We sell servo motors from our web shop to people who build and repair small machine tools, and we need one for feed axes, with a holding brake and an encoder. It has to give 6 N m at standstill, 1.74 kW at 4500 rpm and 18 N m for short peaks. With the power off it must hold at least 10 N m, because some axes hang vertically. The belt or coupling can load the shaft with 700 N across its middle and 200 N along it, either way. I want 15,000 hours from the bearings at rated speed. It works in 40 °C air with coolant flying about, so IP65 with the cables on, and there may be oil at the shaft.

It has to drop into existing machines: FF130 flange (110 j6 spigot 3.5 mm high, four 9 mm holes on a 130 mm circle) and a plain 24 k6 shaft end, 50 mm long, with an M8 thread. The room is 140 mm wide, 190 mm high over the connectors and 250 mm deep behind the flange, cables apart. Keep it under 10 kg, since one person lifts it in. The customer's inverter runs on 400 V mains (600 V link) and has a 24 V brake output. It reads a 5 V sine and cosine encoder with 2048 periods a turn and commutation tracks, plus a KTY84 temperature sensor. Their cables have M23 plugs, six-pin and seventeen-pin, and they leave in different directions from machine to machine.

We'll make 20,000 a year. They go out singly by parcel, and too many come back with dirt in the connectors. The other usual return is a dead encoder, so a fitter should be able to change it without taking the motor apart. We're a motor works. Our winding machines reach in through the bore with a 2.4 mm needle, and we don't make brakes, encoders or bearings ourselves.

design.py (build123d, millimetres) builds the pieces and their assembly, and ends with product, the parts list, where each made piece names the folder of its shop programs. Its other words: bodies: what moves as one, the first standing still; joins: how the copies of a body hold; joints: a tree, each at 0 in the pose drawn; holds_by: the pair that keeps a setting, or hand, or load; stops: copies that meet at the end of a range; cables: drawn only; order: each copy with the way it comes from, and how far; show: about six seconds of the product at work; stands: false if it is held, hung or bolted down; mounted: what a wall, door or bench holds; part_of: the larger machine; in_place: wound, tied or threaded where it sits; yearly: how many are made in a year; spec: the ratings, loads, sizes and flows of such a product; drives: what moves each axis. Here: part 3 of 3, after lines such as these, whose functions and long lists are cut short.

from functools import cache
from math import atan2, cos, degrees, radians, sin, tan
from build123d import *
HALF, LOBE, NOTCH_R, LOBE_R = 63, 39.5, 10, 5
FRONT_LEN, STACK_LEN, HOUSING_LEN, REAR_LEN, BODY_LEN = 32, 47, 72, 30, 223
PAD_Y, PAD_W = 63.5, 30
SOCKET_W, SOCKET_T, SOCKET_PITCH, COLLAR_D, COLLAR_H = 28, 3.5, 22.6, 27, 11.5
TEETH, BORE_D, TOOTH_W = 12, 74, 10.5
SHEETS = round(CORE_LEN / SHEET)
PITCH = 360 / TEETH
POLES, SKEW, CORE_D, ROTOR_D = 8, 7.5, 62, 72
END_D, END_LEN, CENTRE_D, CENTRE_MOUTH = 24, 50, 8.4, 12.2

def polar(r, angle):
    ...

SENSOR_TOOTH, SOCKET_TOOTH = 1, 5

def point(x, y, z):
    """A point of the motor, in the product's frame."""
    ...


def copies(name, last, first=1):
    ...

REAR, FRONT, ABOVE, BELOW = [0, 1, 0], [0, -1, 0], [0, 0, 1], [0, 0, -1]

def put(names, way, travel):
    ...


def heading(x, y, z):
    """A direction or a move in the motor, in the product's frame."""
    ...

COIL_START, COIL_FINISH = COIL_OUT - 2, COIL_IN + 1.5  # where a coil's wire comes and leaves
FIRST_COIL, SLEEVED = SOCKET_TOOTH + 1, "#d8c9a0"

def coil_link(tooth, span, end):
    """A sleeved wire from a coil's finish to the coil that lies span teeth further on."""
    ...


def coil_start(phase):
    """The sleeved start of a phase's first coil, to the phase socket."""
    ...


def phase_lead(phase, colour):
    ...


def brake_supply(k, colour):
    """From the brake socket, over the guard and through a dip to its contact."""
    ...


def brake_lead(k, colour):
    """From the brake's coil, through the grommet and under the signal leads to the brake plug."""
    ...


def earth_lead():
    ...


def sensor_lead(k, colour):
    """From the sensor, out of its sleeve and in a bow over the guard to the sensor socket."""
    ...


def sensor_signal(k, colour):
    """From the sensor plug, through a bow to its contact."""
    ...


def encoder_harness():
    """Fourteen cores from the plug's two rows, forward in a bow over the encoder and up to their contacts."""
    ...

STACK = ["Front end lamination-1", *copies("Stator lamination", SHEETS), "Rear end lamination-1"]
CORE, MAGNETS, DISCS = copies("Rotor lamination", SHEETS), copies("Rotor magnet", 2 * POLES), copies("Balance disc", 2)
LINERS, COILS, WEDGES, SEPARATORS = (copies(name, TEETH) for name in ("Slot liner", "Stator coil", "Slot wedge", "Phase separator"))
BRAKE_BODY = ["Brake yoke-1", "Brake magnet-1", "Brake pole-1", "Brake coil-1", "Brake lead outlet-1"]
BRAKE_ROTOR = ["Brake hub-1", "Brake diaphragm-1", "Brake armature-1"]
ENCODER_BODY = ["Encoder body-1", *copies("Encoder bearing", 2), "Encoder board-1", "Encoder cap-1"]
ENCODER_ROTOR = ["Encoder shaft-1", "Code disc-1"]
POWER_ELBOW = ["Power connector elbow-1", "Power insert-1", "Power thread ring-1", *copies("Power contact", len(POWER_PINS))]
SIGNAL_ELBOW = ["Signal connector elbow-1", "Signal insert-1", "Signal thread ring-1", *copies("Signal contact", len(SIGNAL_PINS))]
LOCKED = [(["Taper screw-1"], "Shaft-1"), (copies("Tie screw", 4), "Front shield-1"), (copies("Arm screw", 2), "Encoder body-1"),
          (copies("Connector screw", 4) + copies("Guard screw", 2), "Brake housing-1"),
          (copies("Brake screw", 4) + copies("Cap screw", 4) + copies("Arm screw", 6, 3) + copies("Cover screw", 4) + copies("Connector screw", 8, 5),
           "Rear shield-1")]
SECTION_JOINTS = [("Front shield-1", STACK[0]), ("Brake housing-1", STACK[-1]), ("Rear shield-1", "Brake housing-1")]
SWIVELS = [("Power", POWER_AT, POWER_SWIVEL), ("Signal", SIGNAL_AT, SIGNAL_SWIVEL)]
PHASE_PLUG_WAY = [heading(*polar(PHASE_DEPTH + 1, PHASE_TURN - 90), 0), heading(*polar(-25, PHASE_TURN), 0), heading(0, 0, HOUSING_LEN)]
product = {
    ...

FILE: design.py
    "bodies": {
        "frame": ["Front shield-1"],
        "rotor": ["Shaft-1", *CORE, *MAGNETS, *DISCS, "Rotor band-1", "Front bearing inner ring-1", "Rear bearing inner ring-1", *copies("Key", 2),
                  *copies("Gap shim", 2), "Bearing shim-1", "Hub circlip-1", "Shaft circlip-1", *BRAKE_ROTOR, *ENCODER_ROTOR, "Taper screw-1"],
        "power elbow": [*POWER_ELBOW, "Power cap-1"],
        "signal elbow": [*SIGNAL_ELBOW, "Signal cap-1"],
    },
    "joins": [
        # four laser seams along the pack's outside, one in each notch, hold the sheets and join each of them to the earthed end sheets
        *[[a, b, "weld"] for a, b in zip(STACK, STACK[1:])],
        # the dipping resin bonds all that lies in the slots to all that it touches
        ["Coil former-1", "Stator lamination-1", "glue"], ["Coil former-2", f"Stator lamination-{SHEETS}", "glue"],
        *[[liner, "Coil former-1", "glue"] for liner in LINERS],
        *[[piece, liner, "glue"] for row in (COILS, WEDGES) for piece, liner in zip(row, LINERS)],
        *[[separator, wedge, "glue"] for separator, wedge in zip(SEPARATORS, WEDGES)],
        ["Temperature sensor-1", "Sensor sleeve-1", "glue"], ["Sensor sleeve-1", COILS[SENSOR_TOOTH], "glue"], ["Phase socket-1", "Coil former-2", "glue"],
        # core and discs bite on the knurl; bearings and hub have light k fits against shoulders, and two keys drive the hub
        *[[piece, "Shaft-1", "press"] for piece in (*CORE, *DISCS, "Front bearing inner ring-1", "Rear bearing inner ring-1", "Brake hub-1")],
        *[[magnet, CORE[SHEETS // 4 + k // POLES * SHEETS // 2], "glue"] for k, magnet in enumerate(MAGNETS)],
        *[["Rotor band-1", piece, "glue"] for piece in MAGNETS + DISCS],
        ["Shaft seal-1", "Front shield-1", "press"], ["Cover gasket-1", "Encoder cover-1", "glue"], ["Axis warning-1", "Encoder cover-1", "glue"],
        *[[f"Dowel-{k}", piece, "press"] for k, joint in enumerate(SECTION_JOINTS, 1) for piece in joint],
        ["Lead grommet-1", "Brake housing-1", "press"], ["Lead grommet-2", "Rear shield-1", "press"], ["Grommet-1", "Rear shield-1", "press"],
        ["Brake socket-1", "Lead guard-1", "snap"], ["Sensor socket-1", "Lead guard-1", "snap"],
        # the contacts' springs and a latch hold each plug
        ["Encoder plug-1", "Encoder board-1", "press"], *[[f"{name} plug-1", f"{name} socket-1", "press"] for name in ("Phase", "Brake", "Sensor")],
        ["Power cap-1", "Power connector elbow-1", "snap"], ["Signal cap-1", "Signal connector elbow-1", "snap"],
        *[[piece, "Stator resin-1", "glue"] for piece in (STACK[0], STACK[len(STACK) // 2], STACK[-1], "Rating label-1", "Side label-1", "Heat warning-1")],
        # liquid sealant, which only closes the joints: the tie screws hold them
        *[[a, b, "glue"] for a, b in SECTION_JOINTS],
        # medium thread locker, which a key undoes
        *[[screw, piece, "glue"] for screws, piece in LOCKED for screw in screws],
    ],
    "joints": [
        {"name": "shaft", "type": "hinge", "on": "frame", "moves": "rotor", "at": point(0, 0, 0), "axis": FRONT},
        # each swivel is sealed and braked by a ring inside the bought connector
        *[{"name": f"{name.lower()} swivel", "type": "hinge", "on": "frame", "moves": f"{name.lower()} elbow", "at": point(x, PAD_Y + COLLAR_H, z),
           "axis": ABOVE, "range": ends, "holds_by": [f"{name} connector base-1", f"{name} connector elbow-1"]}
          for name, (x, z), ends in SWIVELS],
    ],
    "stops": [{"joint": f"{name.lower()} swivel", "at": end, "between": [f"{name} connector elbow-1", f"{name} connector base-1"]}
              for name, _, ends in SWIVELS for end in ends],
    # Direct drive, 0.95 N m an ampere when warm. Its 6 N m hold for good at stall, and fall to 3.7 (1.74 kW) at the rated 4500 rpm;
    # it gives 18 N m at 20 A, and may run light up to 7200 rpm
    "drives": [{"joint": "shaft", "by": ["Stator coil-1", "Rotor magnet-1"], "rated": 6, "peak": 18, "speed": 27000, "brake": True}],
    # Rails, all from the inverter's cabinet, which has the fuses, the current limit and the trip on the winding's temperature,
    # and where the stop button takes the torque off and drops the brake's relay:
    #   U, V, W: 600 V link, 6.3 A at stall, 20 A peak; power contacts 1, 2 and 6, 1.5 mm2, through the phase plug to coils 7, 8 and 9;
    #     links join every third coil and end in the star; in this order the shaft turns clockwise, seen on its end (IEC 60034-8)
    #   brake: 24 V 0.8 A from the brake output; power contacts 4 (+) and 5 (-), 0.5 mm2, through the brake plug
    #   earth: power contact 3, the earth contact, 1.5 mm2, to the lug on its own screw; spring pins lead it on to the welded core and both shields
    #   encoder: 5 V 0.13 A and its tracks, to the encoder input; 14-core harness from the board's plug to signal contacts 1 to 7 and 10 to 16
    #   temperature sensor: 2 mA from the temperature input; signal contacts 8 (+) and 9 (-), through the sensor plug
    "cables": [
        *[phase_lead(phase, colour) for phase, colour in enumerate(("black", "blue", "red"))], *[coil_start(phase) for phase in range(3)],
        *[coil_link(FIRST_COIL + k, 3, COIL_START) for k in range(TEETH - 3)],
        *[coil_link(FIRST_COIL + k, 1, COIL_FINISH) for k in (TEETH - 3, TEETH - 2)],
        *[run(k, colour) for run in (brake_supply, brake_lead) for k, colour in enumerate(("red", "black"))], earth_lead(),
        *[run(k, colour) for run in (sensor_lead, sensor_signal) for k, colour in enumerate(("white", "brown"))], *encoder_harness(),
    ],
    "order": [
        {"group": "stator", "steps": [
            # the sheets are stacked on a mandrel, a quarter turn on after each quarter of the pack, and welded under pressure;
            # the pack is then centred on its teeth's bore, and each end is faced to length, bored and drilled
            {"put": [STACK[0]]}, *[put(sheet, REAR, 5) for sheet in STACK[1:]],
            put("Coil former-1", FRONT, 20), put(LINERS, REAR, 60), put("Coil former-2", REAR, 20),
            {"put": COILS, "in_place": "wound"}, put(WEDGES, REAR, 65), put(SEPARATORS, REAR, 65),
            {"group": "sensor", "steps": [{"put": ["Sensor sleeve-1"]}, put("Temperature sensor-1", heading(*polar(1, PITCH * (SENSOR_TOOTH + 0.5) + 90), 0), 20)]},
            put("@sensor", REAR, 10),
            # the wound stator is dipped and baked with caps over its joint faces, registers and pin holes
            {"put": ["Stator resin-1"], "in_place": "poured"}, put("Phase socket-1", REAR, 12)]},

        {"group": "rotor", "steps": [
            # the sheets go on as two packs, which pins in their lightening holes set to the skew; the banded rotor is magnetised
            {"put": ["Shaft-1"]}, put("Balance disc-2", FRONT, 130),
            *[put(sheet, FRONT, 130) for sheet in reversed(CORE[SHEETS // 2:])], put(MAGNETS[POLES:], FRONT, 130),
            *[put(sheet, FRONT, 130) for sheet in reversed(CORE[:SHEETS // 2])], put(MAGNETS[:POLES], FRONT, 130), put("Balance disc-1", FRONT, 90),
            {"put": ["Rotor band-1"], "in_place": "wound"},
            # the gap shims are picked from two depths: armature to bearing shoulder, and poles to bearing seat; then the rotor is balanced
            put("Gap shim-1", REAR, 70), put("Key-1", ABOVE, 30), put("Key-2", BELOW, 30), put(BRAKE_ROTOR, REAR, 70),
            put("Gap shim-2", REAR, 45), put("Hub circlip-1", REAR, 45), put(["Front bearing inner ring-1", "Front bearing outer ring-1"], FRONT, 90)]},
        # Each connector comes whole, with its leads and their plugs, which pass the lead hole; its elbow is swung aside for two screws
        {"group": "housing", "steps": [
            {"put": ["Brake housing-1"]}, put("Dowel-2", FRONT, 12), put("Lead grommet-1", ABOVE, 12), put("O-ring-1", ABOVE, 10),
            put("Power connector base-1", ABOVE, 15), put(copies("Connector screw", 4), ABOVE, 20), put(POWER_ELBOW, ABOVE, 15),
            put("Earth lug-1", FRONT, 30), put("Earth washer-1", FRONT, 30), put("Earth screw-1", FRONT, 40)]},
        {"group": "guard", "steps": [{"put": ["Lead guard-1"]}, put(["Brake socket-1", "Sensor socket-1"], FRONT, 50)]},
        {"group": "rear end", "steps": [
            # the brake's leads are threaded through their grommet bare, and then crimped into their plug
            {"put": ["Rear shield-1"]}, put("Dowel-3", FRONT, 12), put("Grommet-1", FRONT, 12), put(BRAKE_BODY, FRONT, 10), put(copies("Brake screw", 4), FRONT, 40),
            put("Lead grommet-2", ABOVE, 12), put("O-ring-2", ABOVE, 10),
            put("Signal connector base-1", ABOVE, 15), put(copies("Connector screw", 8, 5), ABOVE, 20), put(SIGNAL_ELBOW, ABOVE, 15)]},
        {"group": "rotor unit", "steps": [
            # the shaft stands with its output end on the press's anvil, and the brake is released so that the rear shield centres itself on the bearing;
            # the cap's screws draw the shield up to the outer ring, and a feeler gauge then checks the brake's gap from the side
            {"put": ["@rotor"]}, put("@rear end", REAR, 60),
            put(["Rear bearing inner ring-1", "Rear bearing outer ring-1"], REAR, 35), put("Bearing cap-1", REAR, 20), put(copies("Cap screw", 4), REAR, 30),
            put("Bearing shim-1", REAR, 20), put("Shaft circlip-1", REAR, 20)]},
        {"group": "encoder", "steps": [
            {"put": ENCODER_BODY + ENCODER_ROTOR}, put(copies("Arm washer", 2), FRONT, 20), put("Torque arm-1", FRONT, 25), put(copies("Arm screw", 2), FRONT, 20)]},
        {"group": "cover", "steps": [{"put": ["Encoder cover-1"]}, put("Cover gasket-1", FRONT, 10)]},
        # the spring's shim is picked from the measured lengths of shield, stator, housing and rotor unit, which set the spring's room,
        # and from the height at which that spring shows 255 N on a scale
        {"put": ["Front shield-1"]}, put("Dowel-1", REAR, 12), put("Spring shim-1", REAR, 25), put("Wave spring-1", REAR, 25), put("@stator", REAR, 20),
        # the phase plug and the guard go in through the housing's open end, before the rotor fills it
        put("@housing", REAR, 40), {"put": ["Phase plug-1"], "path": PHASE_PLUG_WAY}, put("@guard", REAR, 45), put(copies("Guard screw", 2), REAR, 25),
        # a guide rod in the shaft end's thread holds the rotor central against its magnets' pull; the tie screws squeeze the wave spring
        put("@rotor unit", REAR, 210), put(copies("Tie seal", 4), REAR, 15), put(copies("Tie screw", 4), REAR, 170),
        put(["Shaft seal-1", "Seal spring-1"], FRONT, 70),
        put(["Brake plug-1", "Sensor plug-1"], REAR, 40),
        # with the brake released, direct current from U to V pulls the rotor to its electrical zero, wherever its magnets lie on the shaft;
        # the encoder's shaft is turned in the loose taper to its own zero, and only then is the taper screw tightened
        put("@encoder", REAR, 25), put(copies("Arm washer", 6, 3), REAR, 45), put(copies("Arm screw", 6, 3), REAR, 45),
        put("Encoder plug-1", ABOVE, 15), put("Taper screw-1", REAR, 65), put("@cover", REAR, 40), put(copies("Cover screw", 4), REAR, 55),
        put(["Power cap-1", "Signal cap-1"], REAR, 20), put("Rating label-1", ABOVE, 10), put("Side label-1", [-1, 0, 0], 10),
        put("Heat warning-1", [-1, 0, 0], 10), put("Axis warning-1", REAR, 10),
    ],
    "show": [
        {"move": {"power swivel": -90, "signal swivel": 90}, "seconds": 1}, {"move": {"power swivel": 0, "signal swivel": 0}, "seconds": 1},
        {"move": {"shaft": 90}, "seconds": 0.5}, {"move": {"shaft": -90}, "seconds": 0.7}, {"move": {"shaft": 1080}, "seconds": 3, "steady": True},
    ],
    "stands": False,
    "mounted": ["Front shield-1"],
    "part_of": "feed axis of a machine tool",
    "spec": {
        # the height is without the dust caps, IP65 holds with both plugs mated, and the watts are those at the shaft
        "grams": 8000, "size": [2 * HALF, END_LEN + BODY_LEN, 167], "ip": 65, "volts": 400, "watts": 1740,
        "mates": [["Front shield-1", "PCD 130"], ["Shaft-1", "M8"]],
        "loads": [{"on": "Shaft-1", "newtons": 700, "way": [0, 0, -1], "at": point(0, 0, -END_LEN / 2)},
                  *[{"on": "Shaft-1", "newtons": 200, "way": way, "at": point(0, 0, -END_LEN)} for way in (REAR, FRONT)], {"joint": "shaft", "newton_metres": 18}],
    },
}
